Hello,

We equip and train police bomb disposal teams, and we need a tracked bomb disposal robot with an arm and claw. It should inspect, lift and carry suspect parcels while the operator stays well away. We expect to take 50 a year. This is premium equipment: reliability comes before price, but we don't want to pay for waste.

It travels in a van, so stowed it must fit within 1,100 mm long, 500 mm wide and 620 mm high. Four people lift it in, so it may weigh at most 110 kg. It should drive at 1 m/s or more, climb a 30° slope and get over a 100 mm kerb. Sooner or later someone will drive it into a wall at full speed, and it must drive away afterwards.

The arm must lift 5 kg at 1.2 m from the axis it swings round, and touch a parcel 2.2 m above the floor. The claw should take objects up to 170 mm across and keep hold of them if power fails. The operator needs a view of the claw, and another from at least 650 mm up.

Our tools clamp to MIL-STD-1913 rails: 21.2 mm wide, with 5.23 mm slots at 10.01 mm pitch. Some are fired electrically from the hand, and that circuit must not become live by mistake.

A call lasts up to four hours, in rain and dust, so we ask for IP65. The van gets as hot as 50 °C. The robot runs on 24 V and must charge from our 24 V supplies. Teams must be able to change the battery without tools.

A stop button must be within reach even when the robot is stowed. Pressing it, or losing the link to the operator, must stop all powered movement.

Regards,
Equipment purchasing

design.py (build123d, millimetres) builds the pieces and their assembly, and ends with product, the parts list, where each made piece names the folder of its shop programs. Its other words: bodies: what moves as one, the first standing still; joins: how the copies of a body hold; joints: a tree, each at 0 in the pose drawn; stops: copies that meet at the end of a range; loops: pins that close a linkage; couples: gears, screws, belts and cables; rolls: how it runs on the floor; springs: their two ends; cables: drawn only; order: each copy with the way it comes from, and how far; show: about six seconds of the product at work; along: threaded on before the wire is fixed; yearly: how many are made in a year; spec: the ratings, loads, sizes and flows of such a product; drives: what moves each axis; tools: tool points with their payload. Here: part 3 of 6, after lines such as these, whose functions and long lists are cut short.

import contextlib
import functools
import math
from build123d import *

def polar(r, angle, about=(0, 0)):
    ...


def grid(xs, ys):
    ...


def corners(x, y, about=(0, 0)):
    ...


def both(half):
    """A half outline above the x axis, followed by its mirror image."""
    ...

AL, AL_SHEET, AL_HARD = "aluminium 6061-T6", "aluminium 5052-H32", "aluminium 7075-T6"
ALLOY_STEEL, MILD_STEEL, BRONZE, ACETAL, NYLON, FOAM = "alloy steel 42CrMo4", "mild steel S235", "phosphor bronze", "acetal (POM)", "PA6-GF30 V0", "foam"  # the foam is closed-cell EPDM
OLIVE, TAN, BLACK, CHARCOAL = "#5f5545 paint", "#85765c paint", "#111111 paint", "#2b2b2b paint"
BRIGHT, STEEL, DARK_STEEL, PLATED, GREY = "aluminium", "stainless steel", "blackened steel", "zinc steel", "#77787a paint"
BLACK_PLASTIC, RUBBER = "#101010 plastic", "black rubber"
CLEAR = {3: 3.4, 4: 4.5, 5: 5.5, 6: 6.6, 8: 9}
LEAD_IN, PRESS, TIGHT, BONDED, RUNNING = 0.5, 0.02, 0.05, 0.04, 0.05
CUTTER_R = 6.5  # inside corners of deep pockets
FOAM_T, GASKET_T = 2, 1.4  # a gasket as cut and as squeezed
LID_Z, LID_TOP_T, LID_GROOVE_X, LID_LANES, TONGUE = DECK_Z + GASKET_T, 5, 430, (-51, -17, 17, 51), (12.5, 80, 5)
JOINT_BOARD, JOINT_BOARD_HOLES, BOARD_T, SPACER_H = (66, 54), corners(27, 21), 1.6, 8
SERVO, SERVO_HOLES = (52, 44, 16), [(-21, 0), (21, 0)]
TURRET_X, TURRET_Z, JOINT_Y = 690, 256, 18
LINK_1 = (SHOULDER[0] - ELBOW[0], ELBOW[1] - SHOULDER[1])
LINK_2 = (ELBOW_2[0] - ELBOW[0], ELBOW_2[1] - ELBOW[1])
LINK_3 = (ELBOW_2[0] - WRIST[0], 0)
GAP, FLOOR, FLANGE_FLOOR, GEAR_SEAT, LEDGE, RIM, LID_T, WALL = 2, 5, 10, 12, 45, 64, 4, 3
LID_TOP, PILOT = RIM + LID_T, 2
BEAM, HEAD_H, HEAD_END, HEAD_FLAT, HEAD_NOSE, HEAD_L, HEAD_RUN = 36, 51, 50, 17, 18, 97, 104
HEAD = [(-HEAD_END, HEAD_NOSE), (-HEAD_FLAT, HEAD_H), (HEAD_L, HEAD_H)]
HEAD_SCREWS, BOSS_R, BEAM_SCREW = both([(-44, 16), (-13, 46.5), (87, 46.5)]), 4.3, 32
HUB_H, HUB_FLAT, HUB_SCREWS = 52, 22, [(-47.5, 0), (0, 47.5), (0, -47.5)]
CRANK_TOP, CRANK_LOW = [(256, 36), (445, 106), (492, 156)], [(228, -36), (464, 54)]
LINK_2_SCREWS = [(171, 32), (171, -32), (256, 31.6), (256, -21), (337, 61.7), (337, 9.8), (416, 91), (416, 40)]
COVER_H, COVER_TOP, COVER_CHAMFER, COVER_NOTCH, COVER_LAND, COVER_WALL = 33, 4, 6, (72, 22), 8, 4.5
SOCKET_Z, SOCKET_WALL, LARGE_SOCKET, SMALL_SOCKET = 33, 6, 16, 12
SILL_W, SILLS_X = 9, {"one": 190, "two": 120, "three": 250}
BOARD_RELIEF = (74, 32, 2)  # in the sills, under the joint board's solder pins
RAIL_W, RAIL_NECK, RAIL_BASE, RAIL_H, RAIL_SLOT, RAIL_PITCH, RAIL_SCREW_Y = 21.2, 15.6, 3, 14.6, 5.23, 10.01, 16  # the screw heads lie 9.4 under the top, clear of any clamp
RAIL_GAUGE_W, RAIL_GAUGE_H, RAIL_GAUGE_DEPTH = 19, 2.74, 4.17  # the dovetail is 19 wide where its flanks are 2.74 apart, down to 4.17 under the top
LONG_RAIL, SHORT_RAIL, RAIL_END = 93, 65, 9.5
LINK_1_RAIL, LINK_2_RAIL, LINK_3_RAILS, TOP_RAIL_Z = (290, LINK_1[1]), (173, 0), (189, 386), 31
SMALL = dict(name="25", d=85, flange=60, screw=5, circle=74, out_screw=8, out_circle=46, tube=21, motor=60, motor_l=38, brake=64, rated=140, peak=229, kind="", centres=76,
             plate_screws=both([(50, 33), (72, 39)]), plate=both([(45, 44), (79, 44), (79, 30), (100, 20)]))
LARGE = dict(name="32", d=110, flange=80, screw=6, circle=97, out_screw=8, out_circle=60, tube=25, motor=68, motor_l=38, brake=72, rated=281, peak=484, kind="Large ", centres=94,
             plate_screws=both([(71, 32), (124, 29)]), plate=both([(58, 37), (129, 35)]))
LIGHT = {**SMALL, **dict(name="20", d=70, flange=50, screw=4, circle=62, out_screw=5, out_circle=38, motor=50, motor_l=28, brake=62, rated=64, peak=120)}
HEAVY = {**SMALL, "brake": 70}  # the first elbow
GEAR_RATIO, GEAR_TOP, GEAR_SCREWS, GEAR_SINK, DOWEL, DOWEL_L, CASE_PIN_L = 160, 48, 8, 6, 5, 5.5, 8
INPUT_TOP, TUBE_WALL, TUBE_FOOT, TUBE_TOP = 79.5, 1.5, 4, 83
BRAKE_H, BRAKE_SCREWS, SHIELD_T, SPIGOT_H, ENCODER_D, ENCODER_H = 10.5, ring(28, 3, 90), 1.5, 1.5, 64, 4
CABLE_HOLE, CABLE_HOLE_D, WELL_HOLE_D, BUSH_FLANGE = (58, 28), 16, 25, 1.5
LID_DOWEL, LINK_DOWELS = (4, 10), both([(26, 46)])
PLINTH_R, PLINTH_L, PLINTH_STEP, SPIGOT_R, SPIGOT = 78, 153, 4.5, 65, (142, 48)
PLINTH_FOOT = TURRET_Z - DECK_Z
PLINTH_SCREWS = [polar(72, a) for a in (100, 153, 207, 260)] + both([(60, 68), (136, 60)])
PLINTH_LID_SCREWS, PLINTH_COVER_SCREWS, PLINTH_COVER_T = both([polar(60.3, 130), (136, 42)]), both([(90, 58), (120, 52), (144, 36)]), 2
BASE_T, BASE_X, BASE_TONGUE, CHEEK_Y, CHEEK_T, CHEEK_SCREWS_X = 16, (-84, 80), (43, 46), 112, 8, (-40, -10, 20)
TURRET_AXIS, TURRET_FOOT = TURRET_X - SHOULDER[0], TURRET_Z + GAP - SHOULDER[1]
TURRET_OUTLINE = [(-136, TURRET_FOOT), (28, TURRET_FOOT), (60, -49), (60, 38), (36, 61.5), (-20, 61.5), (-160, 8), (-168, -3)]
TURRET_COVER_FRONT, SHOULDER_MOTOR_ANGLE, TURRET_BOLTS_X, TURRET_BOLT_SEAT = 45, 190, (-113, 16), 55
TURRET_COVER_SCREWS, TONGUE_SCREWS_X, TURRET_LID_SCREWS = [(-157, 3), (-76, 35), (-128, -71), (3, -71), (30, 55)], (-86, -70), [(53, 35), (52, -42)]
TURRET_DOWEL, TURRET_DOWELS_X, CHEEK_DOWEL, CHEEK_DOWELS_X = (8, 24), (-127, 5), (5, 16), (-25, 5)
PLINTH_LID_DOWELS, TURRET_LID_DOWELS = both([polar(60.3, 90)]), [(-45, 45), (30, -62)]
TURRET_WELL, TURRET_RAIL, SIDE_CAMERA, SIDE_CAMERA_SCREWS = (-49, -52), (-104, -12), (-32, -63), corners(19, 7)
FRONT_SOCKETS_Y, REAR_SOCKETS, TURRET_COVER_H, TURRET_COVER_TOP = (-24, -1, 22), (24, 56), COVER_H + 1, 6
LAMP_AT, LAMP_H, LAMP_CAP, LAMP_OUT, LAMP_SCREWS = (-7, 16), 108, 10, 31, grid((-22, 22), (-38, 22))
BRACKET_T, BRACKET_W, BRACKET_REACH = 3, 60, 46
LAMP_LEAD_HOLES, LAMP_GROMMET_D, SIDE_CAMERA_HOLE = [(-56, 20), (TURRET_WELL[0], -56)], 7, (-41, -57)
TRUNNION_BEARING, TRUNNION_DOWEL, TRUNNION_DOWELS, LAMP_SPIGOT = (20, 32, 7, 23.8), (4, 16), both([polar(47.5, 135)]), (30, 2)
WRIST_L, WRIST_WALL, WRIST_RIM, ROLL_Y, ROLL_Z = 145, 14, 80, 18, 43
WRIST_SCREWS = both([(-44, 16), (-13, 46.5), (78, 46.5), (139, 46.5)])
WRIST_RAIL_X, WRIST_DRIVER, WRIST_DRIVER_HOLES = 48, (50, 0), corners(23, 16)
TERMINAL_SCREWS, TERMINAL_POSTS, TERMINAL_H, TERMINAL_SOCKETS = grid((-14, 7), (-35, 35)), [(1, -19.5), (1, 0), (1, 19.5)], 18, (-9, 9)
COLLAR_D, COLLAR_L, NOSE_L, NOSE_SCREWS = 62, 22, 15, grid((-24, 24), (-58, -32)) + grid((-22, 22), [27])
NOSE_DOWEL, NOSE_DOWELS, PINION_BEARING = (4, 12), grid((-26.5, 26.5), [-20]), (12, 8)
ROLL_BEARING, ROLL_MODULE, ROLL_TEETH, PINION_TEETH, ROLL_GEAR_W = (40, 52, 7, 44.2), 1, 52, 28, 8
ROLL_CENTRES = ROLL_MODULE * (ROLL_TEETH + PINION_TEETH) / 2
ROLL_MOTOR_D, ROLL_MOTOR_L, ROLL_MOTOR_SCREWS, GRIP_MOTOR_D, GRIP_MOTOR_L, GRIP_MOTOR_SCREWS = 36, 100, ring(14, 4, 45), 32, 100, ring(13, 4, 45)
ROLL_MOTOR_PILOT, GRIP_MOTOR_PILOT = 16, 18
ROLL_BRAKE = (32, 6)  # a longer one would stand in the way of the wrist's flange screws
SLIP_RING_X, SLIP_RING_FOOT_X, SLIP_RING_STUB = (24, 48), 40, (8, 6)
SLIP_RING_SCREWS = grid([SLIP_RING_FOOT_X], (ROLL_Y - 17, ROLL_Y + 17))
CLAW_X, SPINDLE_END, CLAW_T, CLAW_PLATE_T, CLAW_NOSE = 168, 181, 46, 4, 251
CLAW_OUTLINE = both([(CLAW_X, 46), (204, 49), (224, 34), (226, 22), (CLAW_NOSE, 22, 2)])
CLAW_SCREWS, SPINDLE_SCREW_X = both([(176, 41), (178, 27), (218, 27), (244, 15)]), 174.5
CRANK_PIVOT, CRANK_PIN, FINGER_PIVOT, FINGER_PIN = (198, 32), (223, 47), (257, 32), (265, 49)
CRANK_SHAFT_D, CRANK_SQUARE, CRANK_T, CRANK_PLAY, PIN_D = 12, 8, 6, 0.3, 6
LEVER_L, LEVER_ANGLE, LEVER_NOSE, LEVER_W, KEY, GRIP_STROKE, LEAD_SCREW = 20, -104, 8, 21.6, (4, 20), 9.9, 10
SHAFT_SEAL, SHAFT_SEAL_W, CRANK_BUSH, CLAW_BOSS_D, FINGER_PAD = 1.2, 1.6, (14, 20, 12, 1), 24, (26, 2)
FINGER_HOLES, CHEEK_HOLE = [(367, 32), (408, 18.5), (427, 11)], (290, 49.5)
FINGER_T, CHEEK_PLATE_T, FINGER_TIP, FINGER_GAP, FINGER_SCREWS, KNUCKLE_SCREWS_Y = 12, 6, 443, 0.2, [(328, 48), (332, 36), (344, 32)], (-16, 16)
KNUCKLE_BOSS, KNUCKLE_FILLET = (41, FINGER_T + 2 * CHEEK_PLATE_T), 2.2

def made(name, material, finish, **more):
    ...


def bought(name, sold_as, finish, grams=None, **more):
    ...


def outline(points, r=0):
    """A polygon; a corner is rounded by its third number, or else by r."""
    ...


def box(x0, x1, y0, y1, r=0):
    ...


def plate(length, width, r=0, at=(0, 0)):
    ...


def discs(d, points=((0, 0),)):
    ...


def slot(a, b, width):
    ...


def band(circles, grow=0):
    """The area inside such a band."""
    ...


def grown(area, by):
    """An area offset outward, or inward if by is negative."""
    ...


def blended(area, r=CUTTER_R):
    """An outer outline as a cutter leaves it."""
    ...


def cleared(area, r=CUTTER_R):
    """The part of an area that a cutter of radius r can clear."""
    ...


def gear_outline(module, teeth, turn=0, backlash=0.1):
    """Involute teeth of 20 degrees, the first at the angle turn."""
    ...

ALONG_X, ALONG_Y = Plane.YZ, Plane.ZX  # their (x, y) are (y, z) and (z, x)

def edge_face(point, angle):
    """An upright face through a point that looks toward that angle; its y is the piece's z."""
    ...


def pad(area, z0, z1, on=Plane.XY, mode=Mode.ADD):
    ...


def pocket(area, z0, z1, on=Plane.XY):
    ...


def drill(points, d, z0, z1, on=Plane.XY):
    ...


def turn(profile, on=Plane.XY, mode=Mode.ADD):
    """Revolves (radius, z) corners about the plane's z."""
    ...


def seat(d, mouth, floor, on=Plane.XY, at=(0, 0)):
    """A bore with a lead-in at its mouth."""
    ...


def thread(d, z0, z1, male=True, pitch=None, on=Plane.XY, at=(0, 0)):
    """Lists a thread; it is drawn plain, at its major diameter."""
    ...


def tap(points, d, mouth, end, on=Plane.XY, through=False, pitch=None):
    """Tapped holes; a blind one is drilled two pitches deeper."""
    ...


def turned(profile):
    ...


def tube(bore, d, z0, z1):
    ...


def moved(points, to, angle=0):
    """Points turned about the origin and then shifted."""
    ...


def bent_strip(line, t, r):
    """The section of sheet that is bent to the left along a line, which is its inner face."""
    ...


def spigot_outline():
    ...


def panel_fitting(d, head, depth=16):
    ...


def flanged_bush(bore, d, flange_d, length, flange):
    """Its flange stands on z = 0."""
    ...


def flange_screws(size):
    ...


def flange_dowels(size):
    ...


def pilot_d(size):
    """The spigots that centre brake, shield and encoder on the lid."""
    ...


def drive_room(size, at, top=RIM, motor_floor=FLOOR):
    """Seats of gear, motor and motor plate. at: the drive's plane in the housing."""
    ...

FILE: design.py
def lid_dowels(points):
    drill(points, LID_DOWEL[0], LID_TOP - LID_DOWEL[1] - 0.5, RIM)


def flange_seat(size, at=Plane.XY, floor=FLANGE_FLOOR, way=CABLE_HOLE_D):
    """Pilot, reamed dowel holes, screw holes and cable way for the output flange of the gear before.
    The dry face holds by friction alone: 180 N m on size 20 (8 kN a screw), 500 on size 25 and 650 on size 32 (18 kN)."""
    seat(size["flange"] + 0.1, GAP, GAP + PILOT, at)
    drill([(0, 0)], way, GAP, floor, at)
    drill(flange_dowels(size), DOWEL, GAP, floor, at)
    drill(flange_screws(size), CLEAR[size["out_screw"]], GAP, floor, at)


def brake_seat(size, at, dowels, hole, hole_d=CABLE_HOLE_D):
    """The holes of a lid that carries a brake. A dowel and a diamond pin keep its pilot bore on the gear's axis."""
    drill([(0, 0)], pilot_d(size), 0, LID_T, at)
    drill(dowels, LID_DOWEL[0], 0, LID_T)
    drill([hole], hole_d, 0, LID_T, at)
    tap(BRAKE_SCREWS, 3, LID_T, 0, at, through=True)


def about(point, angle=0):
    return Plane((*point, 0), x_dir=(*polar(1, angle), 0), z_dir=(0, 0, 1))


# ======== Turret
@made("Plinth", AL, TAN)
def make_plinth():
    with BuildPart() as part:
        pad(discs(2 * PLINTH_R) + outline(both([(0, PLINTH_R), (PLINTH_L - 24, PLINTH_R, 16), (PLINTH_L, PLINTH_R - 24, 16)])), PLINTH_STEP, PLINTH_FOOT)
        turn([(0, GAP), (PLINTH_R - PLINTH_STEP + GAP, GAP), (PLINTH_R, PLINTH_STEP), (0, PLINTH_STEP)])
        pad(spigot_outline(), PLINTH_FOOT, RIM)
        drive_room(LARGE, Plane.XY, motor_floor=PLINTH_STEP + 2)
        drill([(LARGE["centres"] + 12, 0)], 40, PLINTH_STEP, PLINTH_STEP + 2)  # reaches the motor's back from under the cover
        lid_dowels(PLINTH_LID_DOWELS)
        pocket(box(PLINTH_L - 7, PLINTH_L + 20, -TONGUE[1] / 2 - 7, TONGUE[1] / 2 + 7, CUTTER_R), PLINTH_FOOT - GASKET_T - TONGUE[2], PLINTH_FOOT)
        for way in (-1, 1):
            pocket(slot((78, way * 64), (118, way * 64), 18), 16, PLINTH_FOOT)
        tap(PLINTH_SCREWS, 6, PLINTH_FOOT, PLINTH_FOOT - 16)
        tap(PLINTH_LID_SCREWS, 4, RIM, RIM - 10)
        tap(PLINTH_COVER_SCREWS, 4, PLINTH_STEP, PLINTH_STEP + 7.5)
    return part.part


@made("Plinth cover", AL_SHEET, OLIVE)
def make_plinth_cover():
    with BuildPart() as part:
        pad(outline(both([(40, 66), (116, 66), (PLINTH_L - 2, 40)]), 5) - discs(2 * PLINTH_R + 1), 0, PLINTH_COVER_T)
        drill(PLINTH_COVER_SCREWS, CLEAR[4], 0, PLINTH_COVER_T)
    return part.part


PLINTH_CABLE_HOLE = (122, 12)


@made("Plinth lid", AL_SHEET, BRIGHT)
def make_plinth_lid():
    with BuildPart() as part:
        pad(spigot_outline(), 0, LID_T)
        brake_seat(LARGE, Plane.XY, PLINTH_LID_DOWELS, PLINTH_CABLE_HOLE)
        drill(PLINTH_LID_SCREWS, CLEAR[4], 0, LID_T)
    return part.part


BASE_EDGE, BASE_SINK = JOINT_Y - GAP, 8.5


@made("Turret base", AL, OLIVE)
def make_turret_base():
    """z is up from the turret's joint plane. The shoulder housing straddles its tongue; a dowel and a diamond pin take the shoulder's torque."""
    top, mid, shoulder, (half, reach) = GAP + BASE_T, GAP + BASE_T / 2, -TURRET_AXIS, BASE_TONGUE
    with BuildPart() as part:
        pad(outline([(BASE_X[0], BASE_EDGE), (-half, BASE_EDGE), (-half, -reach, 3), (half, -reach, 3), (half, BASE_EDGE), (BASE_X[1], BASE_EDGE),
                     (BASE_X[1], CHEEK_Y), (0, CHEEK_Y, 10), (BASE_X[0], 44, 10)]), GAP, top)
        drill(grid((-half - 4.2, half + 4.2), [BASE_EDGE]), 8.4, GAP, top)
        flange_seat(LARGE, about((0, 0), 180), top, LARGE["tube"] - 2 * TUBE_WALL)
        drill(flange_screws(LARGE), 14, top - BASE_SINK, top)
        pocket(outline([(-44, 52), (66, 52), (66, 88), (2, 88)], CUTTER_R), GAP, top - 5)
        tap([(shoulder + x, mid) for x in TURRET_BOLTS_X], 8, 0, -19, edge_face((0, BASE_EDGE), -90))
        drill([(shoulder + x, mid) for x in TURRET_DOWELS_X], TURRET_DOWEL[0], -TURRET_DOWEL[1] / 2, 0, edge_face((0, BASE_EDGE), -90))
        drill([(-shoulder - x, mid) for x in CHEEK_DOWELS_X], CHEEK_DOWEL[0], CHEEK_T - CHEEK_DOWEL[1], 0, edge_face((0, CHEEK_Y), 90))
        tap([(shoulder + x, mid - 2) for x in TONGUE_SCREWS_X], 4, 0, -8, edge_face((0, -reach), -90))
        tap([(-shoulder - x, mid) for x in CHEEK_SCREWS_X], 6, 0, -14, edge_face((0, CHEEK_Y), 90))
    return part.part


TURRET_BOLTS, TURRET_DOWELS, CHEEK_DOWELS = (grid(xs, [TURRET_FOOT + BASE_T / 2]) for xs in (TURRET_BOLTS_X, TURRET_DOWELS_X, CHEEK_DOWELS_X))
TONGUE_SCREWS = [(x, TURRET_FOOT + BASE_T / 2 - 2) for x in TONGUE_SCREWS_X]


@made("Shoulder housing", AL, OLIVE)
def make_shoulder_housing():
    with BuildPart() as part:
        pad(outline(TURRET_OUTLINE, 2), GAP, RIM)
        pocket(plate(2 * (BASE_TONGUE[0] + CUTTER_R), 2 * BASE_T, CUTTER_R, (TURRET_AXIS, TURRET_FOOT)), GAP, RIM)
        drive_room(LARGE, about((0, 0), SHOULDER_MOTOR_ANGLE))
        pocket(slot(TURRET_WELL, (TURRET_WELL[0], TURRET_FOOT), WELL_HOLE_D + 1), GAP + TURRET_COVER_TOP, RIM)
        pocket(outline([(-133, -8), (-138, -52), (-159, -5)], CUTTER_R), FLOOR, RIM)
        drill(TURRET_DOWELS, TURRET_DOWEL[0], GAP, GAP + TURRET_DOWEL[1] / 2 + 1)
        lid_dowels(TURRET_LID_DOWELS)
        drill(LAMP_LEAD_HOLES[1:], LAMP_GROMMET_D, GAP, GEAR_SEAT)
        drill(TURRET_BOLTS, CLEAR[8], GAP, RIM)
        drill(TURRET_BOLTS, 13.6, TURRET_BOLT_SEAT, RIM)
        tap(TURRET_COVER_SCREWS + TURRET_LID_SCREWS, 4, RIM, RIM - 10)
    return part.part


SHOULDER_MOTOR_HOLE = moved([PLINTH_CABLE_HOLE], (0, 0), SHOULDER_MOTOR_ANGLE)[0]


@made("Shoulder lid", AL_SHEET, OLIVE)
def make_shoulder_lid():
    with BuildPart() as part:
        pad(outline(TURRET_OUTLINE, 2), 0, LID_T)
        brake_seat(LARGE, about((0, 0), SHOULDER_MOTOR_ANGLE), TURRET_LID_DOWELS, moved([TURRET_WELL], (0, 0), -SHOULDER_MOTOR_ANGLE)[0], WELL_HOLE_D)
        drill([SHOULDER_MOTOR_HOLE], CABLE_HOLE_D, 0, LID_T)
        drill(TURRET_COVER_SCREWS + TURRET_LID_SCREWS + TONGUE_SCREWS, CLEAR[4], 0, LID_T)
    return part.part


def rail_screws(length, at=(0, 0)):
    return corners(length / 2 - RAIL_END, RAIL_SCREW_Y, at)


REAR_FACE_ANGLE = math.degrees(math.atan2(TURRET_OUTLINE[0][1] - TURRET_OUTLINE[-1][1], TURRET_OUTLINE[0][0] - TURRET_OUTLINE[-1][0])) - 90
TURRET_FRONT, TURRET_REAR = edge_face((TURRET_COVER_FRONT, 0), 0), edge_face(TURRET_OUTLINE[-1], REAR_FACE_ANGLE)
TURRET_SOCKET_Z = 13


@made("Shoulder cover", AL, OLIVE)
def make_shoulder_cover():
    with BuildPart() as part:
        shape = outline(TURRET_OUTLINE, 2) & box(-200, TURRET_COVER_FRONT, -100, 100)
        pad(shape, 0, TURRET_COVER_H)
        roof = TURRET_COVER_H - TURRET_COVER_TOP
        pocket(outline([(-130, -62), (-62, -62), (-40, -62), (-30, -48), (38, -48), (38, 47), (-36, 47), (-72, 25), (-130, 12), (-158, -5)], CUTTER_R) + discs(WELL_HOLE_D + 4, [TURRET_WELL]), 0, roof)
        pocket(discs(40, [(-6, -6)]), roof, roof + 3)
        drill(TURRET_COVER_SCREWS + TONGUE_SCREWS, CLEAR[4], 0, TURRET_COVER_H)
        tap(rail_screws(SHORT_RAIL, TURRET_RAIL), 4, TURRET_COVER_H, roof, through=True)
        tap(moved(LAMP_SCREWS, LAMP_AT), 5, TURRET_COVER_H, roof, through=True)
        tap(moved(SIDE_CAMERA_SCREWS, SIDE_CAMERA), 3, TURRET_COVER_H, TURRET_COVER_H - 7)
        drill([SIDE_CAMERA_HOLE], 5, 0, TURRET_COVER_H)
        drill(LAMP_LEAD_HOLES[:1], LAMP_GROMMET_D, 0, TURRET_COVER_H)
        tap([(y, TURRET_SOCKET_Z) for y in FRONT_SOCKETS_Y], SMALL_SOCKET, 0, -8, TURRET_FRONT, through=True, pitch=1)
        tap([(s, TURRET_SOCKET_Z) for s in REAR_SOCKETS], SMALL_SOCKET, 0, -14, TURRET_REAR, through=True, pitch=1)
    return part.part


@bought("Side camera", "flush camera and microphone module 12 V 1 W, IP67", OLIVE, 25)
def make_side_camera():
    with BuildPart() as part:
        pad(plate(50, 24, 2), 0, 3.5)
        turn([(0, 3.5), (6, 3.5), (6, 6), (4, 6), (3.5, 5), (0, 5.5)])
        drill(SIDE_CAMERA_SCREWS, CLEAR[3], 0, 3.5)
    return part.part


CHEEK_SCREWS, CHEEK_SEAT = [(x, TURRET_FOOT + BASE_T / 2) for x in CHEEK_SCREWS_X], TRUNNION_BEARING[1] + BONDED


@made("Turret cheek", AL, OLIVE)
def make_turret_cheek():
    """The left leg of the yoke, in the shoulder housing's side view; z = 0 is its outer face."""
    with BuildPart() as part:
        pad(outline([(-52, TURRET_FOOT), (28, TURRET_FOOT), (32, -20), (28, 52), (-40, 52), (-52, -20)], 5), 0, CHEEK_T)
        seat(CHEEK_SEAT, CHEEK_T, CHEEK_T - TRUNNION_BEARING[2])
        drill([(0, 0)], TRUNNION_BEARING[1] - 4, 0, CHEEK_T)
        drill(CHEEK_SCREWS, CLEAR[6], 0, CHEEK_T)
        drill(CHEEK_DOWELS, CHEEK_DOWEL[0], 0, CHEEK_T)
        tap(moved([(-x, y) for x, y in LAMP_SCREWS], LAMP_AT), 5, CHEEK_T, 0, through=True)
    return part.part


TRUNNION_L, TRUNNION_FLANGE, TRUNNION_R = CHEEK_Y - JOINT_Y - LID_TOP, 4, (TRUNNION_BEARING[0] + PRESS / 2) / 2
TRUNNION_PROFILE = [(0, 0), (HUB_H, 0), (HUB_H, TRUNNION_FLANGE), (36, TRUNNION_FLANGE), (20, TRUNNION_L - 4), (11.5, TRUNNION_L - 4), (11.5, TRUNNION_L), (TRUNNION_R, TRUNNION_L),
                    (TRUNNION_R, TRUNNION_L + 6.3), (TRUNNION_R - LEAD_IN, TRUNNION_L + 6.8), (0, TRUNNION_L + 6.8)]


@made("Trunnion", AL, OLIVE)
def make_trunnion():
    """Two dowels reach through the lid into link one itself, and keep the journal on the axis of the gear's flange."""
    with BuildPart() as part:
        turn(TRUNNION_PROFILE)
        drill(HUB_SCREWS, CLEAR[4], 0, TRUNNION_FLANGE)
        drill(TRUNNION_DOWELS, TRUNNION_DOWEL[0], 0, TRUNNION_FLANGE)
    return part.part


LAMP_BRACKET_LINE = [(-LAMP_H / 2, BRACKET_REACH), (-LAMP_H / 2, BRACKET_T), (LAMP_H / 2, BRACKET_T), (LAMP_H / 2, BRACKET_REACH)]


@made("Lamp bracket", AL_SHEET, BRIGHT)
def make_lamp_bracket():
    with BuildPart() as part:
        pad(bent_strip(LAMP_BRACKET_LINE, BRACKET_T, BRACKET_T), -BRACKET_W / 2, BRACKET_W / 2, ALONG_X)
        drill(LAMP_SCREWS, CLEAR[5], 0, BRACKET_T)
        drill([(LAMP_OUT + BRACKET_T, 0)], CLEAR[6], -LAMP_H, LAMP_H, ALONG_Y)
    return part.part


FLOODLIGHT, LAMP_PLAN = "LED floodlight 24 V 20 W with CAN dimmer, in a finned case, IP67", both([(-35, 14), (-26, 23), (14, 26), (57, 26)])


def lamp_grooves(to):
    return [box(x, x + 4.5, way * 19, way * 30) for x in range(-28, to, 9) for way in (-1, 1)]


@bought("Lamp case", FLOODLIGHT, GREY, 420)
def make_lamp_case():
    """Drawn about its upright pivot, the light toward +x."""
    half = LAMP_H / 2 - LAMP_CAP
    with BuildPart() as part:
        pad(outline(LAMP_PLAN) - lamp_grooves(36), -half, half)
        pocket(plate(42, 2 * half - 10, 5), 55, 57, ALONG_X)
        for way in (-1, 1):
            drill([(0, 0)], LAMP_SPIGOT[0], *sorted((way * half, way * (half - LAMP_SPIGOT[1]))))
    return part.part


@bought("Lamp cap", FLOODLIGHT, CHARCOAL, 45)
def make_lamp_cap():
    with BuildPart() as part:
        pad(outline(LAMP_PLAN, 3) - lamp_grooves(-9), 0, LAMP_CAP - 3)
        turn([(0, LAMP_CAP - 3), (20, LAMP_CAP - 3), (16, LAMP_CAP), (0, LAMP_CAP)])
        pad(discs(LAMP_SPIGOT[0]), -LAMP_SPIGOT[1], 0)
        tap([(0, 0)], 6, LAMP_CAP, -LAMP_SPIGOT[1], through=True)
    return part.part


# ======== Links. Each is drawn from the axis that turns it, x toward the next axis, whose drive it holds.
def far_head(end):
    """The corners of the head at a link's far end: along its top, round the end and back."""
    return [(end[0] - x, end[1] + y) for x, y in both([*HEAD, (HEAD_RUN, BEAM)][::-1])]


def far_screws(end):
    return moved(HEAD_SCREWS, end, 180)


def far_dowels(end):
    return moved(LINK_DOWELS, end, 180)


NEAR_HEAD = both([(HEAD_RUN, -BEAM), *[(x, -y) for x, y in HEAD[::-1]]])
HUB = both([(70, -HUB_H), (-HUB_FLAT, -HUB_H), (-HUB_H, -HUB_FLAT)])
LINK_OUTLINES = {
    "one": [*HUB, (150, LINK_1[1] + BEAM), *far_head(LINK_1), (150, LINK_1[1] - BEAM)],
    "two": [*NEAR_HEAD, *CRANK_TOP, *far_head(LINK_2)[2:-2], *CRANK_LOW[::-1]],
    "three": [*NEAR_HEAD, *far_head(LINK_3)]}
LINK_ENDS = {"one": LINK_1, "two": LINK_2, "three": LINK_3}
LINK_GEARS = {"one": (LARGE, HEAVY), "two": (SMALL, SMALL), "three": (SMALL, LIGHT)}  # the gear that carries it, and the one that it holds
BEAM_SCREWS = {
    "one": [(66, 47.5), (66, -47.5), *grid((170, 270, 360), (LINK_1[1] - BEAM_SCREW, LINK_1[1] + BEAM_SCREW))],
    "two": LINK_2_SCREWS,
    "three": grid([x for rail in LINK_3_RAILS for x, y in rail_screws(LONG_RAIL, (rail, 0))[::2]], (-BEAM_SCREW, BEAM_SCREW))}
NEAR_SCREWS = {"one": HUB_SCREWS, "two": HEAD_SCREWS, "three": HEAD_SCREWS}
TRUNNION_DOWEL_Z = LID_TOP + TRUNNION_FLANGE - TRUNNION_DOWEL[1]
LINK_RAILS = {"one": [LINK_1_RAIL], "two": [LINK_2_RAIL], "three": [(x, 0) for x in LINK_3_RAILS]}
END_FACE = edge_face((-HEAD_END, 0), 180)
FACET = edge_face((-(HEAD_END + HEAD_FLAT) / 2, (HEAD_NOSE + HEAD_H) / 2), 135)


def cards(name):
    """The middles of a link's joint board and servo drive."""
    x, y = SILLS_X[name], LINK_1[1] * (name == "one")
    return (x + 27, y), (x + 92, y)


def head_sockets():
    for d, face in ((LARGE_SOCKET, END_FACE), (SMALL_SOCKET, FACET)):
        tap([(0, SOCKET_Z)], d, 0, -SOCKET_WALL, face, through=True, pitch=1)
        drill([(0, SOCKET_Z)], d, -2 * SOCKET_WALL, 0, face)


def socket_walls():
    """The thicker wall round a head's end."""
    return (outline(both(HEAD)) - grown(outline(both(HEAD)), -SOCKET_WALL)) & box(-60, HEAD_SCREWS[1][0], -60, 60)


def link(name):
    """A channel milled from plate, open on its outer side; in its far head only the motor's two ledges are left standing."""
    end, shape, (board, servo), (flange, size) = LINK_ENDS[name], blended(outline(LINK_OUTLINES[name])), cards(name), LINK_GEARS[name]
    drive = about(end, 180)
    with BuildPart() as part:
        pad(shape, GAP, RIM)
        room = grown(shape, -WALL) - [drive * box(44, 78, *sorted((way * 27, way * 60))) for way in (-1, 1)]
        room -= discs(2 * BOSS_R, TRUNNION_DOWELS) if name == "one" else socket_walls()
        room = cleared(room - discs(2 * BOSS_R, NEAR_SCREWS[name] + BEAM_SCREWS[name] + far_screws(end) + far_dowels(end)))
        pocket(room, GEAR_SEAT, RIM)
        pocket(cleared(room & box(-60, 56, -60, 60)), FLANGE_FLOOR, GEAR_SEAT)
        sills = [plate(SILL_W, 200, at=(x, 0)) for x in (board[0] - 27, servo[0] + 21)] + [box(board[0] + 27 - SILL_W / 2, servo[0] - 21 + SILL_W / 2, -100, 100)]
        pocket(cleared((room & box(flange["flange"] / 2 + 8, end[0] - size["centres"] - 4, -200, 200)) - sills), FLOOR, GEAR_SEAT)
        pocket(plate(*BOARD_RELIEF[:2], 7, board), GEAR_SEAT - BOARD_RELIEF[2], GEAR_SEAT)
        drive_room(size, drive)
        flange_seat(flange)
        lid_dowels(far_dowels(end))
        tap(NEAR_SCREWS[name] + BEAM_SCREWS[name] + far_screws(end), 4, RIM, RIM - 10)
        tap(moved(JOINT_BOARD_HOLES, board) + moved(SERVO_HOLES, servo), 3, GEAR_SEAT, GEAR_SEAT - 7)
        if name == "one":
            drill(TRUNNION_DOWELS, TRUNNION_DOWEL[0], TRUNNION_DOWEL_Z - 0.5, RIM)
        else:
            head_sockets()
        if name == "three":
            tap([p for x in LINK_3_RAILS for p in rail_screws(LONG_RAIL, (-x, TOP_RAIL_Z))], 4, 0, -9, edge_face((0, BEAM), 90), through=True)
    return part.part


def link_lid(name):
    """Its large hole lets a key reach the screws of the flange that carries the link."""
    end, (flange, size) = LINK_ENDS[name], LINK_GEARS[name]
    with BuildPart() as part:
        pad(blended(outline(LINK_OUTLINES[name])), 0, LID_T)
        brake_seat(size, about(end, 180), far_dowels(end), CABLE_HOLE)
        drill([(0, 0)], flange["out_circle"] + 14, 0, LID_T)
        drill(NEAR_SCREWS[name] + BEAM_SCREWS[name] + far_screws(end) + TRUNNION_DOWELS * (name == "one"), CLEAR[4], 0, LID_T)
        tap([p for at in LINK_RAILS[name] for p in rail_screws(LONG_RAIL, at)], 4, LID_T, 0, through=True)
    return part.part


@made("Link one", AL, OLIVE)
def make_link_one():
    return link("one")


@made("Link two", AL, OLIVE)
def make_link_two():
    return link("two")


@made("Link three", AL, OLIVE)
def make_link_three():
    return link("three")


@made("Link one lid", AL_SHEET, OLIVE)
def make_link_one_lid():
    return link_lid("one")


@made("Link two lid", AL_SHEET, OLIVE)
def make_link_two_lid():
    return link_lid("two")


@made("Link three lid", AL_SHEET, OLIVE)
def make_link_three_lid():
    return link_lid("three")


@made("Joint cover", AL, CHARCOAL)
def make_joint_cover():
    """The black finned cover over a brake and encoder, or over a cable loop."""
    notch_x, notch_y = COVER_NOTCH
    with BuildPart() as part:
        shape = outline(both(HEAD))
        pad(shape, 0, COVER_H)
        chamfer([e for e in part.edges().group_by(Axis.Z)[-1] if e.center().X < HEAD_L - 1], COVER_CHAMFER)
        notch = outline(both([(notch_x, notch_y - 8, CUTTER_R), (notch_x + 5, notch_y, CUTTER_R), (HEAD_L + 20, notch_y)]))
        pocket(notch, 0, COVER_H)
        outward = (180, 90, 90, -90, -90, 180)
        pocket(Sketch() + [slot(p, polar(12, a, p), 10.4) for p, a in zip(HEAD_SCREWS, outward)], COVER_LAND, COVER_H)
        pocket(cleared(grown(shape, -COVER_WALL) - grown(notch, WALL) - discs(15.4, HEAD_SCREWS), 4.5), 0, COVER_H - COVER_TOP)
        for way in (-1, 1):
            ribs = slot((-60, way * 6), (80, way * 6), 4.4) + slot((-6, way * 17), (85, way * 17), 4.4) + slot((-6, way * 17), (-29, way * 40), 4.4)
            pocket(ribs + slot((4, way * 28), (110, way * 28), 4.4) + slot((4, way * 28), (-13, way * 45), 4.4), COVER_H - 1.5, COVER_H)
        drill(HEAD_SCREWS, CLEAR[4], 0, COVER_LAND)
    return part.part


@bought("Large socket", "accessory socket M16, 24 V 10 A, CAN and video, with screw cap", STEEL, 28)
def make_large_socket():
    return panel_fitting(LARGE_SOCKET, [(12, 0), (12, 3), (9, 3), (9, 4), (11, 4), (11, 13), (10, 14), (3.5, 14), (3.5, 19), (0, 19)], SOCKET_WALL)


SMALL_SOCKET_HEAD = [(7.5, 0), (7.5, 2), (9, 2), (9, 13), (8, 14), (0, 14)]


@bought("Small socket", "accessory socket M12, 12 V 5 A, with screw cap", STEEL, 14)
def make_small_socket():
    return panel_fitting(SMALL_SOCKET, SMALL_SOCKET_HEAD, SOCKET_WALL)


@bought("Camera socket", "socket M12, 8 screened poles 2 A for 12 V, CAN and video, with its cable plug", STEEL, 14)
def make_camera_socket():
    return panel_fitting(SMALL_SOCKET, SMALL_SOCKET_HEAD, SOCKET_WALL)


RAIL_LAND, RAIL_EDGE = RAIL_GAUGE_H - RAIL_W + RAIL_GAUGE_W, RAIL_H - RAIL_GAUGE_DEPTH + (RAIL_W - RAIL_GAUGE_W) / 2
RAIL_THROAT, RAIL_FLANK = RAIL_EDGE - (RAIL_W - RAIL_NECK) / 2, RAIL_H - RAIL_EDGE - RAIL_LAND
RAIL_SECTION = [(RAIL_NECK / 2, RAIL_BASE), (RAIL_NECK / 2, RAIL_THROAT), (RAIL_W / 2, RAIL_EDGE), (RAIL_W / 2, RAIL_EDGE + RAIL_LAND), (RAIL_W / 2 - RAIL_FLANK, RAIL_H)]


def rail_section():
    return outline([*RAIL_SECTION, *[(-y, z) for y, z in RAIL_SECTION[::-1]]])


def rail(length):
    end, slots = length / 2, int(length // RAIL_PITCH) - 1
    with BuildPart() as part:
        half = [(end, 21.5, 4), (end - 15, 21.5, 4), (end - 22, RAIL_W / 2, 4.5)]
        pad(outline(both([*[(-x, y, r) for x, y, r in half], *half[::-1]])), 0, RAIL_BASE)
        pad(rail_section(), -end, end, ALONG_X)
        pocket(Sketch() + [plate(RAIL_SLOT, 2 * RAIL_W, at=((k - (slots - 1) / 2) * RAIL_PITCH, 0)) for k in range(slots)], RAIL_H - 3, RAIL_H)
        drill(rail_screws(length), CLEAR[4], 0, RAIL_BASE)
    return part.part


@made("Long rail", AL, BLACK)
def make_long_rail():
    return rail(LONG_RAIL)


@made("Short rail", AL, BLACK)
def make_short_rail():
    return rail(SHORT_RAIL)


# ======== Wrist
WRIST_OUTLINE = both([*HEAD[:2], (WRIST_L, HEAD_H)])
ROLL_PLANE = Plane((0, ROLL_Y, ROLL_Z), x_dir=(0, 0, -1), z_dir=(1, 0, 0))  # z along the roll axis, y up
PINION_AT, WRIST_INNER = (0, -ROLL_CENTRES), WRIST_L - WRIST_WALL
ROLL_GEAR_X, ROLL_SEAT, ROLL_JOURNAL = WRIST_L + 1, round(ROLL_BEARING[1] - PRESS, 2), ROLL_BEARING[0] + PRESS / 2
REAR_BEARING_X, FRONT_BEARING_X, PINION_BEARING_X = WRIST_L - ROLL_BEARING[2], ROLL_GEAR_X + ROLL_GEAR_W + 4, ROLL_GEAR_X + ROLL_GEAR_W + 2


@made("Wrist housing", AL, OLIVE)
def make_wrist_housing():
    with BuildPart() as part:
        shape = outline(WRIST_OUTLINE)
        pad(shape, GAP, WRIST_RIM)
        room = (grown(shape, -WALL) & box(-60, WRIST_INNER, -60, HEAD_H - SOCKET_WALL)) - socket_walls() - discs(2 * BOSS_R, WRIST_SCREWS[:3] + WRIST_SCREWS[-3:])
        pocket(cleared(room, 8.5), FLANGE_FLOOR, WRIST_RIM)
        pocket(cleared(grown(room, -1) & box(SLIP_RING_FOOT_X + 8, WRIST_INNER, -60, 60), 8.5), FLOOR, FLANGE_FLOOR)
        flange_seat(LIGHT)
        tap(WRIST_SCREWS, 4, WRIST_RIM, WRIST_RIM - 10)
        tap(SLIP_RING_SCREWS, 3, FLANGE_FLOOR, FLANGE_FLOOR - 5.5)
        seat(ROLL_SEAT, WRIST_L, REAR_BEARING_X, ROLL_PLANE)
        drill([(0, 0)], 47, WRIST_INNER - 8, WRIST_L, ROLL_PLANE)
        drill([PINION_AT], ROLL_MOTOR_PILOT, WRIST_INNER, WRIST_L, ROLL_PLANE)
        drill(moved(ROLL_MOTOR_SCREWS, PINION_AT), CLEAR[3], WRIST_INNER, WRIST_L, ROLL_PLANE)
        drill(moved(ROLL_MOTOR_SCREWS, PINION_AT), 6.2, WRIST_L - 4, WRIST_L, ROLL_PLANE)
        tap(NOSE_SCREWS, 4, WRIST_L, WRIST_L - 11.2, ROLL_PLANE)
        drill(NOSE_DOWELS, NOSE_DOWEL[0], WRIST_L - NOSE_DOWEL[1] / 2, WRIST_L, ROLL_PLANE)
        tap(rail_screws(SHORT_RAIL, (-WRIST_RAIL_X, ROLL_Z)), 4, 0, -10, edge_face((0, HEAD_H), 90), through=True)
        head_sockets()
    return part.part

@made("Wrist lid", AL_SHEET, OLIVE)
def make_wrist_lid():
    with BuildPart() as part:
        pad(outline(WRIST_OUTLINE), 0, LID_T)
        drill(WRIST_SCREWS + moved(WRIST_DRIVER_HOLES, WRIST_DRIVER), CLEAR[4], 0, LID_T)
        pocket(slot(TERMINAL_POSTS[0], TERMINAL_POSTS[-1], 15), 0, LID_T)
        tap(TERMINAL_SCREWS, 4, LID_T, 0, through=True)
    return part.part


@bought("Claw driver", "two-channel servo drive 24 V, 3 A rated, 6 A peak, CAN, brake output, enable input that cuts torque and brake, with firing relays that have a supply of their own and short their outputs at rest", "#b58a2c paint", 40)
def make_claw_driver():
    with BuildPart() as part:
        pad(plate(56, 42, 3), 0, 11)
        tap(WRIST_DRIVER_HOLES, 4, 11, 3.5)
    return part.part


FIRING_LEADS = [(6, y) for y in TERMINAL_SOCKETS]


@made("Terminal block", NYLON, BLACK_PLASTIC)
def make_terminal_block():
    with BuildPart() as part:
        pad(outline(both([(-32, 20), (-19, 41), (13, 41), (20, 30), (14, 14)]), 4), 0, 4)
        pad(box(-12, 12, -28, 28, 3), 4, TERMINAL_H)
        drill(TERMINAL_SCREWS, CLEAR[4], 0, 4)
        tap(TERMINAL_POSTS, 4, TERMINAL_H, 0, through=True)
        tap([(y, 11) for y in TERMINAL_SOCKETS], 8, 0, -17, edge_face((-12, 0), 180), pitch=1)
        drill(FIRING_LEADS, 4, 0, 10)
    return part.part


@bought("Binding post", "spring binding post M4, 60 V 10 A", STEEL, 6)
def make_binding_post():
    with BuildPart() as part:
        turn([(0, -22), (2, -22), (2, 0), (6, 0), (6, 3), (4, 3), (4, 6), (5, 6), (5, 12), (3, 14), (0, 14)])
        thread(4, 0, -22)
    return part.part


@bought("Firing socket", "push-pull socket M8, 2 poles 10 A, with cap", STEEL, 9)
def make_firing_socket():
    return panel_fitting(8, [(6, 0), (6, 24), (5, 26), (0, 26)])


@bought("Claw camera", "zoom camera with lamp 12 V 4 W, video pair and CAN, on a rail clamp, IP67", BLACK, 320)
def make_claw_camera():
    """Drawn in its rail's frame."""
    with BuildPart() as part:
        pad(outline([(-30, RAIL_BASE + 2.5), (36, RAIL_BASE + 2.5), (36, 25), (-26, 25)]), -15, 15, Plane.XZ)
        pad(outline([(-36, 28), (-30, 25), (53, 25), (53, 46), (-36, 46)], 2), -20, 20, Plane.XZ)
        for x in (-12, 12, 34):
            pocket(plate(3, 44, at=(x, 0)), 44.5, 46)
        lens = Plane((0, 0, 25), x_dir=(0, 1, 0), z_dir=(1, 0, 0))
        turn([(0, 36), (17, 36), (17, 44), (20, 44), (20, 57), (18.5, 57), (18.5, 60), (20.5, 60), (20.5, 97), (17, 98), (17, 103), (14, 103), (13, 100), (0, 101)], lens)
        turn([(0, -55), (5, -55), (7, -52), (7, -36), (0, -36)], lens.shift_origin((0, 0, 35)))
        pad(discs(16, [(15, 5)]), 15, 23, ALONG_Y)
        pad(plate(12, 14, 2, (15, 12)), -18, -15, ALONG_Y)
        pocket(rail_section(), -40, 40, ALONG_X)
    return part.part


@made("Wrist nose", AL, OLIVE)
def make_wrist_nose():
    """Covers the roll gears and holds the front bearings of spindle and pinion; a dowel and a diamond pin keep them in line. Drawn along the roll axis from the housing's face."""
    with BuildPart() as part:
        pad(box(-COLLAR_D / 2 - 1, COLLAR_D / 2 + 1, -65, COLLAR_D / 2 + 1, 6), 0, NOSE_L)
        pad(blended(discs(COLLAR_D) + discs(20, [PINION_AT])), NOSE_L, COLLAR_L)
        room = PINION_BEARING_X - WRIST_L
        pocket(discs(ROLL_MODULE * (ROLL_TEETH + 4)) + discs(ROLL_MODULE * (PINION_TEETH + 5), [PINION_AT]), 0, room)
        seat(ROLL_SEAT, room, FRONT_BEARING_X + ROLL_BEARING[2] - WRIST_L)
        drill([(0, 0)], 47, 0, COLLAR_L)
        seat(PINION_BEARING[0], room, room + PINION_BEARING[1], at=PINION_AT)
        drill(NOSE_SCREWS, CLEAR[4], 0, NOSE_L)
        drill(NOSE_DOWELS, NOSE_DOWEL[0], 0, NOSE_DOWEL[1] / 2 + 1)
    return part.part


@bought("Pinion bearing", "drawn cup needle bearing HK0808, 8 x 12 x 8", STEEL, 3)
def make_pinion_bearing():
    return turned(tube(PINION_BORE, PINION_BEARING[0] + PRESS, 0, PINION_BEARING[1]))


GRIP_PILOT_END = CLAW_X + PILOT + 0.5


def spindle_profile(grinding_stock=0):
    r, tip, shoulder, root, gear_end = ROLL_JOURNAL / 2 + grinding_stock, ROLL_MODULE * (ROLL_TEETH + 2) / 2, 21.8, 0.8, ROLL_GEAR_X + ROLL_GEAR_W
    return [(17, REAR_BEARING_X), (r - LEAD_IN, REAR_BEARING_X), (r, REAR_BEARING_X + LEAD_IN), (r, WRIST_L), (shoulder, WRIST_L), (shoulder, ROLL_GEAR_X - root), (shoulder + root, ROLL_GEAR_X), (tip, ROLL_GEAR_X), (tip, gear_end),
            (shoulder + root, gear_end), (shoulder, gear_end + root), (shoulder, FRONT_BEARING_X), (r, FRONT_BEARING_X), (r, CLAW_X - 2), (r - RUNNING / 2, CLAW_X - 1), (r - RUNNING / 2, SPINDLE_END - LEAD_IN), (r - LEAD_IN, SPINDLE_END), (6.5, SPINDLE_END),
            (6.5, GRIP_PILOT_END), (GRIP_MOTOR_PILOT / 2, GRIP_PILOT_END), (GRIP_MOTOR_PILOT / 2, CLAW_X + LEAD_IN), (GRIP_MOTOR_PILOT / 2 + LEAD_IN, CLAW_X), (17, CLAW_X)]


@made("Roll spindle", ALLOY_STEEL, DARK_STEEL)
def make_roll_spindle():
    """Drawn along z, at the wrist's x."""
    with BuildPart() as part:
        turn(spindle_profile())
        pocket(discs(60) - gear_outline(ROLL_MODULE, ROLL_TEETH), ROLL_GEAR_X, ROLL_GEAR_X + ROLL_GEAR_W)
        drill(GRIP_MOTOR_SCREWS, CLEAR[3], CLAW_X, SPINDLE_END)
        drill(GRIP_MOTOR_SCREWS, 6.2, SPINDLE_END - 6, SPINDLE_END)
        for angle in (0, 180):
            tap([(0, SPINDLE_SCREW_X)], 5, 20, 11.5, edge_face((0, 0), angle))
    return part.part


PINION_BORE, PINION_KEY = 8, (2, 5)
PINION_PROFILE = tube(PINION_BORE, ROLL_MODULE * (PINION_TEETH + 2), 0, ROLL_GEAR_W)


@made("Roll pinion", ALLOY_STEEL, DARK_STEEL)
def make_roll_pinion():
    with BuildPart() as part:
        pad(gear_outline(ROLL_MODULE, PINION_TEETH) - discs(PINION_BORE), 0, ROLL_GEAR_W)
        pocket(box(0, PINION_KEY[1], -PINION_KEY[0] / 2, PINION_KEY[0] / 2), 0, ROLL_GEAR_W)
    return part.part


ROLL_MOTOR, GRIP_MOTOR = "brushless motor 36 mm, 24 V 30 W, with planetary gearbox 294:1, 8 N m, hardened shaft 8 x 32.5, encoder and flat spring-applied brake 24 V 3 W, 0.03 N m", "brushless motor 32 mm, 24 V 40 W, with gearbox 132:1, thrust bearing, M10 lead screw and encoder"


def gearmotor_case(d, length, screws, shaft, pilot):
    """Its face is z = 0; its pilot centres it."""
    r, boss = shaft / 2 + RUNNING, (pilot - PRESS) / 2
    with BuildPart() as part:
        turn([(0, -length), (d / 2 - 2, -length), (d / 2 - 2, -length + 14), (d / 2 - 1, -length + 14), (d / 2 - 1, -48), (d / 2, -48), (d / 2, -1), (d / 2 - 1, 0),
              (boss, 0), (boss, PILOT - 0.3), (boss - 0.3, PILOT), (r, PILOT), (r, -12), (9, -12), (9, -20), (0, -20)])
        tap(screws, 3, 0, -7)
    return part.part


@bought("Roll motor", ROLL_MOTOR, CHARCOAL, 440)
def make_roll_motor():
    """Its brake stands out behind, and keeps an off-centre parcel from turning over after a stop."""
    case = gearmotor_case(ROLL_MOTOR_D, ROLL_MOTOR_L, ROLL_MOTOR_SCREWS, PINION_BORE, ROLL_MOTOR_PILOT)
    with BuildPart() as part:
        add(case)
        turn(tube(0, ROLL_BRAKE[0], -ROLL_MOTOR_L - ROLL_BRAKE[1], -ROLL_MOTOR_L))
    return part.part


@bought("Roll shaft", ROLL_MOTOR, STEEL, 30)
def make_roll_shaft():
    r, start, key = (PINION_BORE - RUNNING) / 2, ROLL_GEAR_X - WRIST_INNER, PINION_KEY[0] / 2 - RUNNING
    end = PINION_BEARING_X + PINION_BEARING[1] - 0.5 - WRIST_INNER
    with BuildPart() as part:
        turn([(0, -19.9), (8.9, -19.9), (8.9, -12.1), (r, -12.1), (r, end - LEAD_IN), (r - LEAD_IN, end), (0, end)])
        pad(box(0, PINION_KEY[1] - 0.2, -key, key), start, start + ROLL_GEAR_W)
    return part.part


@bought("Grip motor", GRIP_MOTOR, CHARCOAL, 330)
def make_grip_motor():
    case = gearmotor_case(GRIP_MOTOR_D, GRIP_MOTOR_L, GRIP_MOTOR_SCREWS, LEAD_SCREW, GRIP_MOTOR_PILOT)
    with BuildPart() as part:
        add(case)
        turn(tube(4, SLIP_RING_STUB[0], -GRIP_MOTOR_L - SLIP_RING_STUB[1], -GRIP_MOTOR_L))
    return part.part


@bought("Grip screw", GRIP_MOTOR, STEEL, 45)
def make_grip_screw():
    with BuildPart() as part:
        turn([(0, -19.9), (8.9, -19.9), (8.9, -12.1), (LEAD_SCREW / 2, -12.1), (LEAD_SCREW / 2, 45), (0, 45)])
        thread(LEAD_SCREW, 12, 45)
    return part.part


SLIP_RING, SLIP_RING_FOOT, COUPLING_X = "capsule slip ring, 3 ways 10 A and 9 ways 2 A, with foot", FLANGE_FLOOR + 3.5, (SLIP_RING_X[1] + 1, CLAW_X - GRIP_MOTOR_L - 1)


@bought("Slip ring case", SLIP_RING, BLACK_PLASTIC, 22)
def make_slip_ring_case():
    """Drawn in the wrist's frame."""
    x0, x1 = SLIP_RING_X
    with BuildPart() as part:
        pad(plate(12, 42, 2, (SLIP_RING_FOOT_X, ROLL_Y)), FLANGE_FLOOR, SLIP_RING_FOOT)
        pad(plate(12, 10, at=(SLIP_RING_FOOT_X, ROLL_Y)), FLANGE_FLOOR, ROLL_Z - 9)
        turn([(0, x0), (11, x0), (11, x1), (4.05, x1), (4.05, x1 - 4), (7.1, x1 - 4), (7.1, x0 + 4), (0, x0 + 4)], ROLL_PLANE)
        drill(SLIP_RING_SCREWS, CLEAR[3], FLANGE_FLOOR, SLIP_RING_FOOT)
    return part.part


@bought("Slip ring rotor", SLIP_RING, "brass", 8)
def make_slip_ring_rotor():
    (x0, x1), r, end = SLIP_RING_X, SLIP_RING_STUB[0] / 2, SLIP_RING_X[1] + SLIP_RING_STUB[1]
    return turned([(0, x0 + 4.1), (7, x0 + 4.1), (7, x1 - 4.1), (r, x1 - 4.1), (r, end), (0, end)])


@bought("Slip ring coupling", "silicone tube 7 x 10, 18 long", "#b8562a plastic", 1, material="silicone")
def make_slip_ring_coupling():
    """Drawn stretched on its two stubs. It turns the slip ring's rotor and takes up the orbit of the grip motor's tail; the leads run inside it."""
    return turned(tube(SLIP_RING_STUB[0] - 0.1, SLIP_RING_STUB[0] + 2.6, *COUPLING_X))


# ======== Claw. The upper half is drawn; the lower is the same turned over.
CLAW_FACE = CLAW_T / 2 + CLAW_PLATE_T
CRANK_Z, LINK_T, PIN_HOLE = CLAW_FACE + CRANK_PLAY, FINGER_T - 0.4, PIN_D + RUNNING
CRANK_PIVOTS, LEVER_TIP = both([CRANK_PIVOT]), polar(LEVER_L, LEVER_ANGLE, CRANK_PIVOT)
CRANK_L, CRANK_ANGLE = math.dist(CRANK_PIVOT, CRANK_PIN), math.degrees(math.atan2(CRANK_PIN[1] - CRANK_PIVOT[1], CRANK_PIN[0] - CRANK_PIVOT[0]))


@made("Claw body", AL, BLACK)
def make_claw_body():
    with BuildPart() as part:
        pad(outline(CLAW_OUTLINE, 4.5), -CLAW_T / 2, CLAW_T / 2)
        pocket(slot(*CRANK_PIVOTS, CLAW_BOSS_D) + box(SPINDLE_END + 1, 218, -21, 21, 4.5), -CLAW_T / 2, CLAW_T / 2)
        seat(ROLL_BEARING[0], CLAW_X, SPINDLE_END, ALONG_X)
        drill([(0, 0)], 34, SPINDLE_END, SPINDLE_END + 2, ALONG_X)
        for way in (-1, 1):
            tap(CLAW_SCREWS, 3, way * CLAW_T / 2, way * (CLAW_T / 2 - 7.5))
        drill([(SPINDLE_SCREW_X, 0)], CLEAR[5], -CLAW_T / 2, CLAW_T / 2)
        tap([(y, 0) for y in KNUCKLE_SCREWS_Y], 5, CLAW_NOSE, CLAW_NOSE - 15, ALONG_X)
    return part.part


CLAW_BOSS_L = CRANK_BUSH[2] - CRANK_BUSH[3]


@made("Claw plate", AL_HARD, BLACK)
def make_claw_plate():
    """Its two bosses hold the crank shafts' bushes (38 MPa at the peak grip), and fit the round ends of the body's slot as dowels, so that no screw takes the grip."""
    boss = (CLAW_BOSS_D - BONDED) / 2
    with BuildPart() as part:
        pad(outline(CLAW_OUTLINE, 4.5), 0, CLAW_PLATE_T)
        for y in (-7, 7):
            pocket(slot((190, y), (238, y), 5), CLAW_PLATE_T - 1, CLAW_PLATE_T)
        for pivot in CRANK_PIVOTS:
            turn([(0, -CLAW_BOSS_L), (boss - LEAD_IN, -CLAW_BOSS_L), (boss, LEAD_IN - CLAW_BOSS_L), (boss, 0), (0, 0)], about(pivot))
            seat(CRANK_BUSH[0], -CLAW_BOSS_L, SHAFT_SEAL_W, at=pivot)  # the bush leaves a groove for the seal
        drill(CRANK_PIVOTS, CRANK_SHAFT_D + 0.2, 0, CLAW_PLATE_T)
        drill(CLAW_SCREWS, CLEAR[3], 0, CLAW_PLATE_T)
        drill([(SPINDLE_SCREW_X, 0)], CLEAR[5], 0, CLAW_PLATE_T)
    return part.part


@bought("Shaft seal", "O-ring 12 x 1.2", RUBBER, material="rubber NBR")
def make_shaft_seal():
    with BuildPart() as part:
        Torus((CRANK_SHAFT_D + CRANK_BUSH[0]) / 4, SHAFT_SEAL / 2)
    return part.part


@made("Crosshead", BRONZE, "bronze")
def make_crosshead():
    """The lead screw's nut. The claw plates keep it from turning; each lever's nose lies in one of its two grooves."""
    half, groove, side = LEVER_NOSE / 2 + 5, LEVER_NOSE / 2 + RUNNING, CLAW_T / 2 - 0.15
    with BuildPart() as part:
        pad(outline(both([(-half, 16), (-groove, 16), (-groove, 7.5), (groove, 7.5), (groove, 16), (half, 16)])), -side, side)
        tap([(0, 0)], LEAD_SCREW, half, -half, ALONG_X, through=True)
    return part.part


KEYWAY_TO = CRANK_SHAFT_D / 2 + 1.8


@made("Claw lever", ALLOY_STEEL, DARK_STEEL)
def make_claw_lever():
    with BuildPart() as part:
        pad(discs(21) + discs(LEVER_NOSE, [(LEVER_L, 0)]) + box(0, LEVER_L, -2.8, 2.8), -LEVER_W / 2, LEVER_W / 2)
        fillet([e for e in part.edges().filter_by(Axis.Z) if 8 < e.center().X < LEVER_L and abs(e.center().Y) > 1], 2.6)
        drill([(0, 0)], CRANK_SHAFT_D, -LEVER_W / 2, LEVER_W / 2)
        pocket(box(0, KEYWAY_TO, -KEY[0] / 2, KEY[0] / 2), -LEVER_W / 2, LEVER_W / 2)
    return part.part


SHAFT_END, LEVER_SEAT, SEAL_LEAD_IN = CRANK_Z + CRANK_T - 0.2, CRANK_SHAFT_D + 0.03, 1.6


def crank_shaft_profile():
    tight, free = LEVER_SEAT / 2, (CRANK_SHAFT_D - RUNNING) / 2
    half = [(tight, LEVER_W / 2 - 1), (free, LEVER_W / 2), (free, CRANK_Z - SEAL_LEAD_IN), (5.4, CRANK_Z), (5.4, SHAFT_END), (0, SHAFT_END)]
    return [*[(r, -z) for r, z in half[::-1]], *half]


@made("Crank shaft", ALLOY_STEEL, DARK_STEEL)
def make_crank_shaft():
    """Its keyway faces +x; the squares are clocked for the cranks. A cone of 20 degrees leads each journal into its O-ring."""
    with BuildPart() as part:
        turn(crank_shaft_profile())
        for way in (-1, 1):
            pocket(discs(20) - Rot(0, 0, CRANK_ANGLE - LEVER_ANGLE) * plate(CRANK_SQUARE - RUNNING, CRANK_SQUARE - RUNNING), *sorted((way * CRANK_Z, way * SHAFT_END)))
            tap([(0, 0)], 4, way * SHAFT_END, way * (SHAFT_END - 10))
        pocket(key_outline(), KEYWAY_TO - 0.3 - KEY[0], CRANK_SHAFT_D, ALONG_X)
    return part.part


def key_outline():
    return slot((0, (KEY[0] - KEY[1]) / 2), (0, (KEY[1] - KEY[0]) / 2), KEY[0])


@bought("Crank bush", "flanged PTFE-lined bronze bush 12 x 14 x 12", "bronze", material=BRONZE)
def make_crank_bush():
    return flanged_bush(CRANK_SHAFT_D, *CRANK_BUSH)


@bought("Key", "parallel key DIN 6885 A 4 x 4 x 20", STEEL, material="steel C45")
def make_key():
    with BuildPart() as part:
        pad(key_outline(), KEYWAY_TO - 0.3 - KEY[0], KEYWAY_TO - 0.3, ALONG_X)
    return part.part


@made("Crank", AL_HARD, "#9aa3b4 paint")
def make_crank():
    with BuildPart() as part:
        pad(band([(0, 0, 11.5), (CRANK_L, 0, 6)]), 0, CRANK_T)
        pocket(plate(CRANK_SQUARE, CRANK_SQUARE), 0, CRANK_T)
        drill([(CRANK_L, 0)], PIN_HOLE, 0, CRANK_T)
    return part.part


@bought("Crank washer", "large washer 16 x 4.3 x 1.5", STEEL, material="stainless steel 304")
def make_crank_washer():
    return turned(tube(4.3, 16, 0, 1.5))


CRANK_PIN_L, FINGER_PIN_L, PIN_THREAD_L = 2 * (CRANK_Z + CRANK_T), FINGER_T + 2 * CHEEK_PLATE_T, 8


def pin_profile(length):
    r, end = PIN_D / 2, length / 2
    return [(0, -end), (r - 0.3, -end), (r, 0.3 - end), (r, end - 0.3), (r - 0.3, end), (0, end)]


def claw_pin(length):
    """A button screw in each end keeps it in."""
    with BuildPart() as part:
        turn(pin_profile(length))
        for way in (-1, 1):
            tap([(0, 0)], 4, way * length / 2, way * (length / 2 - PIN_THREAD_L))
    return part.part


@made("Crank pin", ALLOY_STEEL, DARK_STEEL)
def make_crank_pin():
    return claw_pin(CRANK_PIN_L)


@made("Finger pin", ALLOY_STEEL, DARK_STEEL)
def make_finger_pin():
    return claw_pin(FINGER_PIN_L)


@made("Push rod", AL_HARD, BRIGHT)
def make_push_rod():
    """Its boss reaches from crank to crank, so that the pin is only sheared."""
    ends, boss = [(0, 0), (math.dist(CRANK_PIN, FINGER_PIN), 0)], CRANK_Z - 0.2
    with BuildPart() as part:
        pad(slot(*ends, 11.5), -LINK_T / 2, LINK_T / 2)
        pad(discs(11.5), -boss, boss)
        drill(ends, PIN_HOLE, -boss, boss)
    return part.part


@made("Knuckle bar", AL_HARD, BRIGHT)
def make_knuckle_bar():
    """Between the fingers it is as deep as they are, since the grip bends it most at its screws."""
    pivots, width = both([FINGER_PIVOT]), 2 * (FINGER_PIVOT[0] - CLAW_NOSE)
    with BuildPart() as part:
        pad(slot(*pivots, width), -LINK_T / 2, LINK_T / 2)
        pad(blended(plate(*KNUCKLE_BOSS) + plate(2 * FINGER_PIVOT[1], LINK_T), KNUCKLE_FILLET), CLAW_NOSE, CLAW_NOSE + width, ALONG_X)
        drill(pivots, PIN_HOLE, -LINK_T / 2, LINK_T / 2)
        drill([(y, 0) for y in KNUCKLE_SCREWS_Y], CLEAR[5], CLAW_NOSE, CLAW_NOSE + width, ALONG_X)
    return part.part


@made("Finger cheek", AL_HARD, BRIGHT)
def make_finger_cheek():
    with BuildPart() as part:
        pad(outline([(251.5, 25, 5), (262, 23), (270, 21), (350, 21), (351, 38), (332, 55), (258, 55, 6), (251.5, 38, 6)], 3), 0, CHEEK_PLATE_T)
        pocket(outline([(273, 46), (273, 31), (322, 31), (322, 38)], 3), 0, CHEEK_PLATE_T)
        drill([FINGER_PIVOT, FINGER_PIN], PIN_HOLE, 0, CHEEK_PLATE_T)
        drill(FINGER_SCREWS, CLEAR[4], 0, CHEEK_PLATE_T)
        drill([CHEEK_HOLE], 4, 0, CHEEK_PLATE_T)
    return part.part
